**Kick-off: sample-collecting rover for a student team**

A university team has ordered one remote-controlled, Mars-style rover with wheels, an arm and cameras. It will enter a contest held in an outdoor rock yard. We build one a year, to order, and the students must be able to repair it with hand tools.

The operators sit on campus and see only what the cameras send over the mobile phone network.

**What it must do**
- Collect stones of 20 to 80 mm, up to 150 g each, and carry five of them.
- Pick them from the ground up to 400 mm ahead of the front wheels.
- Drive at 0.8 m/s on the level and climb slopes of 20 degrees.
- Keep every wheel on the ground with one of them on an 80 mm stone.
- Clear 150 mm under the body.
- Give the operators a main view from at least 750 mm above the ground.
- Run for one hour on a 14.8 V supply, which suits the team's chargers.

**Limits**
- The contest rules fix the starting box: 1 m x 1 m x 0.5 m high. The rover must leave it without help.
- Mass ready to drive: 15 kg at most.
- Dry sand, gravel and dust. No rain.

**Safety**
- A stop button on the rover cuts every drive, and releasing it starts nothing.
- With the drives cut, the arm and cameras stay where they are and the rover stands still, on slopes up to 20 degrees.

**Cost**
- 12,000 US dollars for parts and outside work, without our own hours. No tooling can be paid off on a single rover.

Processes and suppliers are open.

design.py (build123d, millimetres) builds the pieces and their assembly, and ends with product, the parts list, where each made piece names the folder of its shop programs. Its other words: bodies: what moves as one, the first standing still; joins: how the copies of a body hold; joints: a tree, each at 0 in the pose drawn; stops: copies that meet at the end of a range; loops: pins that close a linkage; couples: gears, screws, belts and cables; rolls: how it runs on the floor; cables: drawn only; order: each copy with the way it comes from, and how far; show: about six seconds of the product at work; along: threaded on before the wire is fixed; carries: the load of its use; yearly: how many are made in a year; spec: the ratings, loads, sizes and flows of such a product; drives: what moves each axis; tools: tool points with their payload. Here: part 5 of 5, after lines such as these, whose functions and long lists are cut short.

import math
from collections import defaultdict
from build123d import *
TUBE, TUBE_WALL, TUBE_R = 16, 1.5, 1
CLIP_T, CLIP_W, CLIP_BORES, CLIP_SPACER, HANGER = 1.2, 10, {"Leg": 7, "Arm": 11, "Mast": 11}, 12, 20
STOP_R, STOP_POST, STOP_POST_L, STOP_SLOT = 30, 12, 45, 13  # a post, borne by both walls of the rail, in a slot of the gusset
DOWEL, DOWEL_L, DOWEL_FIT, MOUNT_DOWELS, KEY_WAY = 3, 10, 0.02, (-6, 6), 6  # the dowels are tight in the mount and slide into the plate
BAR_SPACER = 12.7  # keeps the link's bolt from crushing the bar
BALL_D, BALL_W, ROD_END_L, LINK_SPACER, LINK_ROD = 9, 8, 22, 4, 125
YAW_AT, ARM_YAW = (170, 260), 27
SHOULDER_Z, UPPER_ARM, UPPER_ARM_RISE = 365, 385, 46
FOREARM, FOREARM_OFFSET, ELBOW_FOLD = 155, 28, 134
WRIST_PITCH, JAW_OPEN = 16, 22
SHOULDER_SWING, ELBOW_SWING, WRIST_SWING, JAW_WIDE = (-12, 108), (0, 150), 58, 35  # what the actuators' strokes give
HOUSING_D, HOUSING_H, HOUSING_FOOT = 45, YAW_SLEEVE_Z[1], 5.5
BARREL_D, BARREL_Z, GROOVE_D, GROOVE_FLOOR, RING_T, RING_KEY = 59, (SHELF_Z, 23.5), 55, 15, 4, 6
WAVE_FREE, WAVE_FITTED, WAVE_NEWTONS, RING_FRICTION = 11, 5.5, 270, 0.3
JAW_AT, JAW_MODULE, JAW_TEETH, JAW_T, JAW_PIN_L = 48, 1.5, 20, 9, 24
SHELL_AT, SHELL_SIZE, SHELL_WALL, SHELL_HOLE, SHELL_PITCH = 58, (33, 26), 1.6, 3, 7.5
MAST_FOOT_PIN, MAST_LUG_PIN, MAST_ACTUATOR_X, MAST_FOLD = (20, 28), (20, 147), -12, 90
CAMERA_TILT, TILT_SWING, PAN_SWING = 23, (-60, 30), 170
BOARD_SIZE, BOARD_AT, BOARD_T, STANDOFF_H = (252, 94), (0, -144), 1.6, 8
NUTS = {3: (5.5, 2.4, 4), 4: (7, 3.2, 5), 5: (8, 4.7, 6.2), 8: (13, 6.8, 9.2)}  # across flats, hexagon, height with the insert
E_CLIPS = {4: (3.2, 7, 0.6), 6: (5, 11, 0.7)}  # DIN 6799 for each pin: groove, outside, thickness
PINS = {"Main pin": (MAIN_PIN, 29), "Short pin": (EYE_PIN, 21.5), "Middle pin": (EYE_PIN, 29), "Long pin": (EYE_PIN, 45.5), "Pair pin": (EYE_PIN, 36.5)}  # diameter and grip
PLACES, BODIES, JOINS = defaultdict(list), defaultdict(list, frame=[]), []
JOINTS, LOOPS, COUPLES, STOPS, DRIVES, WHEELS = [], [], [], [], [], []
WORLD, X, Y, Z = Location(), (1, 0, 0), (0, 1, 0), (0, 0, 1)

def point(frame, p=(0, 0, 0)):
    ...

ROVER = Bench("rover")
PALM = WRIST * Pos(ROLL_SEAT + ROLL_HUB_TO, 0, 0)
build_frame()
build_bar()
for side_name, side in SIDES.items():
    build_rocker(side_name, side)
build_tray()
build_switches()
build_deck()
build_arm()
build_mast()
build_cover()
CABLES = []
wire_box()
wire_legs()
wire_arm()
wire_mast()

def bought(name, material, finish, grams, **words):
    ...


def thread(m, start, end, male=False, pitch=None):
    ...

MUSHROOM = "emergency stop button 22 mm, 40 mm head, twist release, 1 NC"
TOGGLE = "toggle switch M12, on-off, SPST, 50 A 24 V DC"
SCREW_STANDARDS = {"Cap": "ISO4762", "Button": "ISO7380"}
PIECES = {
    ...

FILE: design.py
    "Stop button nut": bought(MUSHROOM, "pa6", "grey plastic", 4, threads=[thread(22, (0, 0, -8), (0, 0, -2), pitch=1.5)]),
    "Stop button contacts": bought(MUSHROOM, "pa6", "grey plastic", 17),
    "Master switch": bought(TOGGLE, "thermoset plastic", "black plastic", 22, threads=[thread(12, (0, 0, 0.5), (0, 0, 12), male=True, pitch=1)]),
    "Master switch lever": bought(TOGGLE, "brass", "chrome", 5.5),
    "Switch nut": bought("panel nut M12 x 1", "brass", "nickel plated", 1.3, threads=[thread(12, (0, 0, 0), (0, 0, 2.5), pitch=1)]),
    "Grommet": bought("push-in rubber grommet for a 20 mm hole, bore 15, 1.5 mm panel", "rubber", "black rubber", 1.8),
    **{name: bought("cable tie 3.6 x 200, nylon, 180 N", "PA6", f"{colour} plastic", 0.7, flexible=True) for name, colour in (("Motor tie", "white"), ("Arm tie", "black"), ("Forearm tie", "black"), ("Wrist tie", "black"), ("Palm tie", "black"), ("Mast tie", "black"))},

    **{name: {"bought": f"{SCREW_STANDARDS[name.split()[0]]} {name.split()[-1]}", "finish": "stainless steel"} for name in PLACES if name.split()[0] in SCREW_STANDARDS},
    **{f"Lock nut M{m}": {"bought": f"ISO10511 M{m}"} for m in NUTS},
    **{f"Washer M{m}": {"bought": f"ISO7089 M{m}"} for m in (4, 8)},
    **{f"Clip for {d} mm pin": {"bought": f"DIN6799 {size[0]}"} for d, size in E_CLIPS.items()},
    **{f"Grooved pin 4x{length}": bought(f"grooved pin ISO 8745 4 x {length}, half-length taper grooves, stainless", "stainless steel", "stainless steel", length / 10) for length in (10, 24)},
    **{f"{name} clip": bought(f"nylon P-clip for a {bore} mm bundle, M4 hole", "PA6", "black plastic", 0.7) for name, bore in CLIP_BORES.items()},
    "Stop post": bought(f"round threaded spacer M6 x {STOP_POST_L}, outside 12, steel, zinc plated", "steel", "zinc steel", 30, threads=[thread(6, (0, 0, 0), (0, 0, STOP_POST_L))]),
    **{name: bought(f"aluminium round spacer M4 x {length}, plain, outside 8", "aluminium", "aluminium", length / 10)
       for name, length in [("Bar spacer", BAR_SPACER), *[(f"Spacer {length}", length) for length in (LINK_SPACER, CLIP_SPACER, TUBE, HANGER)]]},
    **{name: bought(f"grooved clevis pin {d} x {grip:g}, stainless", "stainless steel", "stainless steel", round(d * d * grip / 140, 1)) for name, (d, grip) in PINS.items()},
    "Jam nut": {"bought": "ISO4035 M4"},
    "Link rod": {"bought": f"ROD M4x{LINK_ROD}"},
    "Set screw": {"bought": "ISO4026 M5x5"},
    "Tapping screw": {"bought": "TAPPING 2.9x9.5"},
    "Clinch nut": {"bought": "CLINCH M4"},
    "Clinch standoff": {"bought": f"STANDOFF M3x{STANDOFF_H}"},
    "Shoulder screw": bought("shoulder screw 8 x 20, M6, ISO 7379, 12.9", "alloy steel", "steel", 14, threads=[thread(6, (0, 0, -2.6), (0, 0, -11), male=True)]),
    "Dowel": {"bought": f"ISO2338 {DOWEL}x{DOWEL_L}"},
    "End washer": bought("large washer M3, 3.2 x 9 x 0.8, DIN 9021", "stainless steel", "stainless steel", 0.35),
    "Wave spring": bought(f"crest-to-crest wave spring with shim ends, bore {GROOVE_D}, shaft {HOUSING_D}, free length {WAVE_FREE}, {WAVE_NEWTONS} N at {WAVE_FITTED}", "stainless spring steel 301", "stainless steel", 9),
    "Roll shim": bought("shim ring 25 x 27 x 1, stainless", "stainless steel", "stainless steel", 0.6),
    "Spindle washer": bought("extra large washer M6, 6.6 x 22 x 2, ISO 7094", "stainless steel", "stainless steel", 5.4),
    "Axle shim": bought("shim ring 8 x 10 x 0.5, stainless", "stainless steel", "stainless steel", 0.1),
    **{f"Rivet {length}": bought(f"aluminium blind rivet 3.2 x {length} with dome head, ISO 15977", "aluminium", "aluminium", 0.3, set=True) for length in (6, 8)},
}

product = {
    "name": "Student sample-return rover with arm",
    "yearly": 1,
    "pieces": PIECES,
    "bodies": dict(BODIES),
    "joins": JOINS,
    "joints": JOINTS,
    "stops": STOPS,
    "loops": LOOPS,
    "couples": COUPLES,
    "drives": DRIVES,
    "tools": [{"on": "Palm-1", "at": point(PALM, (JAW_AT + SHELL_AT, 0, 0)), "payload_kg": 0.15}],
    "carries": [{"on": ["Sample bin-1"], "newtons": 7.5}],  # five rocks
    "rolls": {"along": list(Y), "wheels": WHEELS},
    "cables": CABLES,
    "order": ROVER.steps,
    "show": [
        {"move": {"roll": 300, "pan": 70, "tilt": -55}, "seconds": 1.2},
        {"move": {"shoulder": -46, "elbow": 45, "wrist pitch": -WRIST_PITCH, "wrist roll": 90, "scoop": JAW_WIDE - JAW_OPEN}, "seconds": 1.3},
        {"move": {"scoop": -JAW_OPEN}, "seconds": 0.5},
        {"move": {"shoulder": 16, "elbow": -12, "wrist roll": 0}, "seconds": 1.1},
        {"move": {"arm yaw": 88 - ARM_YAW, "wrist pitch": -42, "pan": 0, "tilt": -80}, "seconds": 1},
        {"move": {"scoop": JAW_WIDE - JAW_OPEN}, "seconds": 0.4},
        {"move": {"tilt": -CAMERA_TILT, "arm yaw": 60 - ARM_YAW, "elbow": ELBOW_FOLD - 90, "wrist pitch": -WRIST_PITCH, "scoop": -JAW_OPEN}, "seconds": 0.6},
        {"move": {"mast fold": MAST_FOLD, "shoulder": 5 - UPPER_ARM_RISE}, "seconds": 0.9},
    ],
    "spec": {"grams": 12000, "volts": 14.8, "run_hours": 1},
}
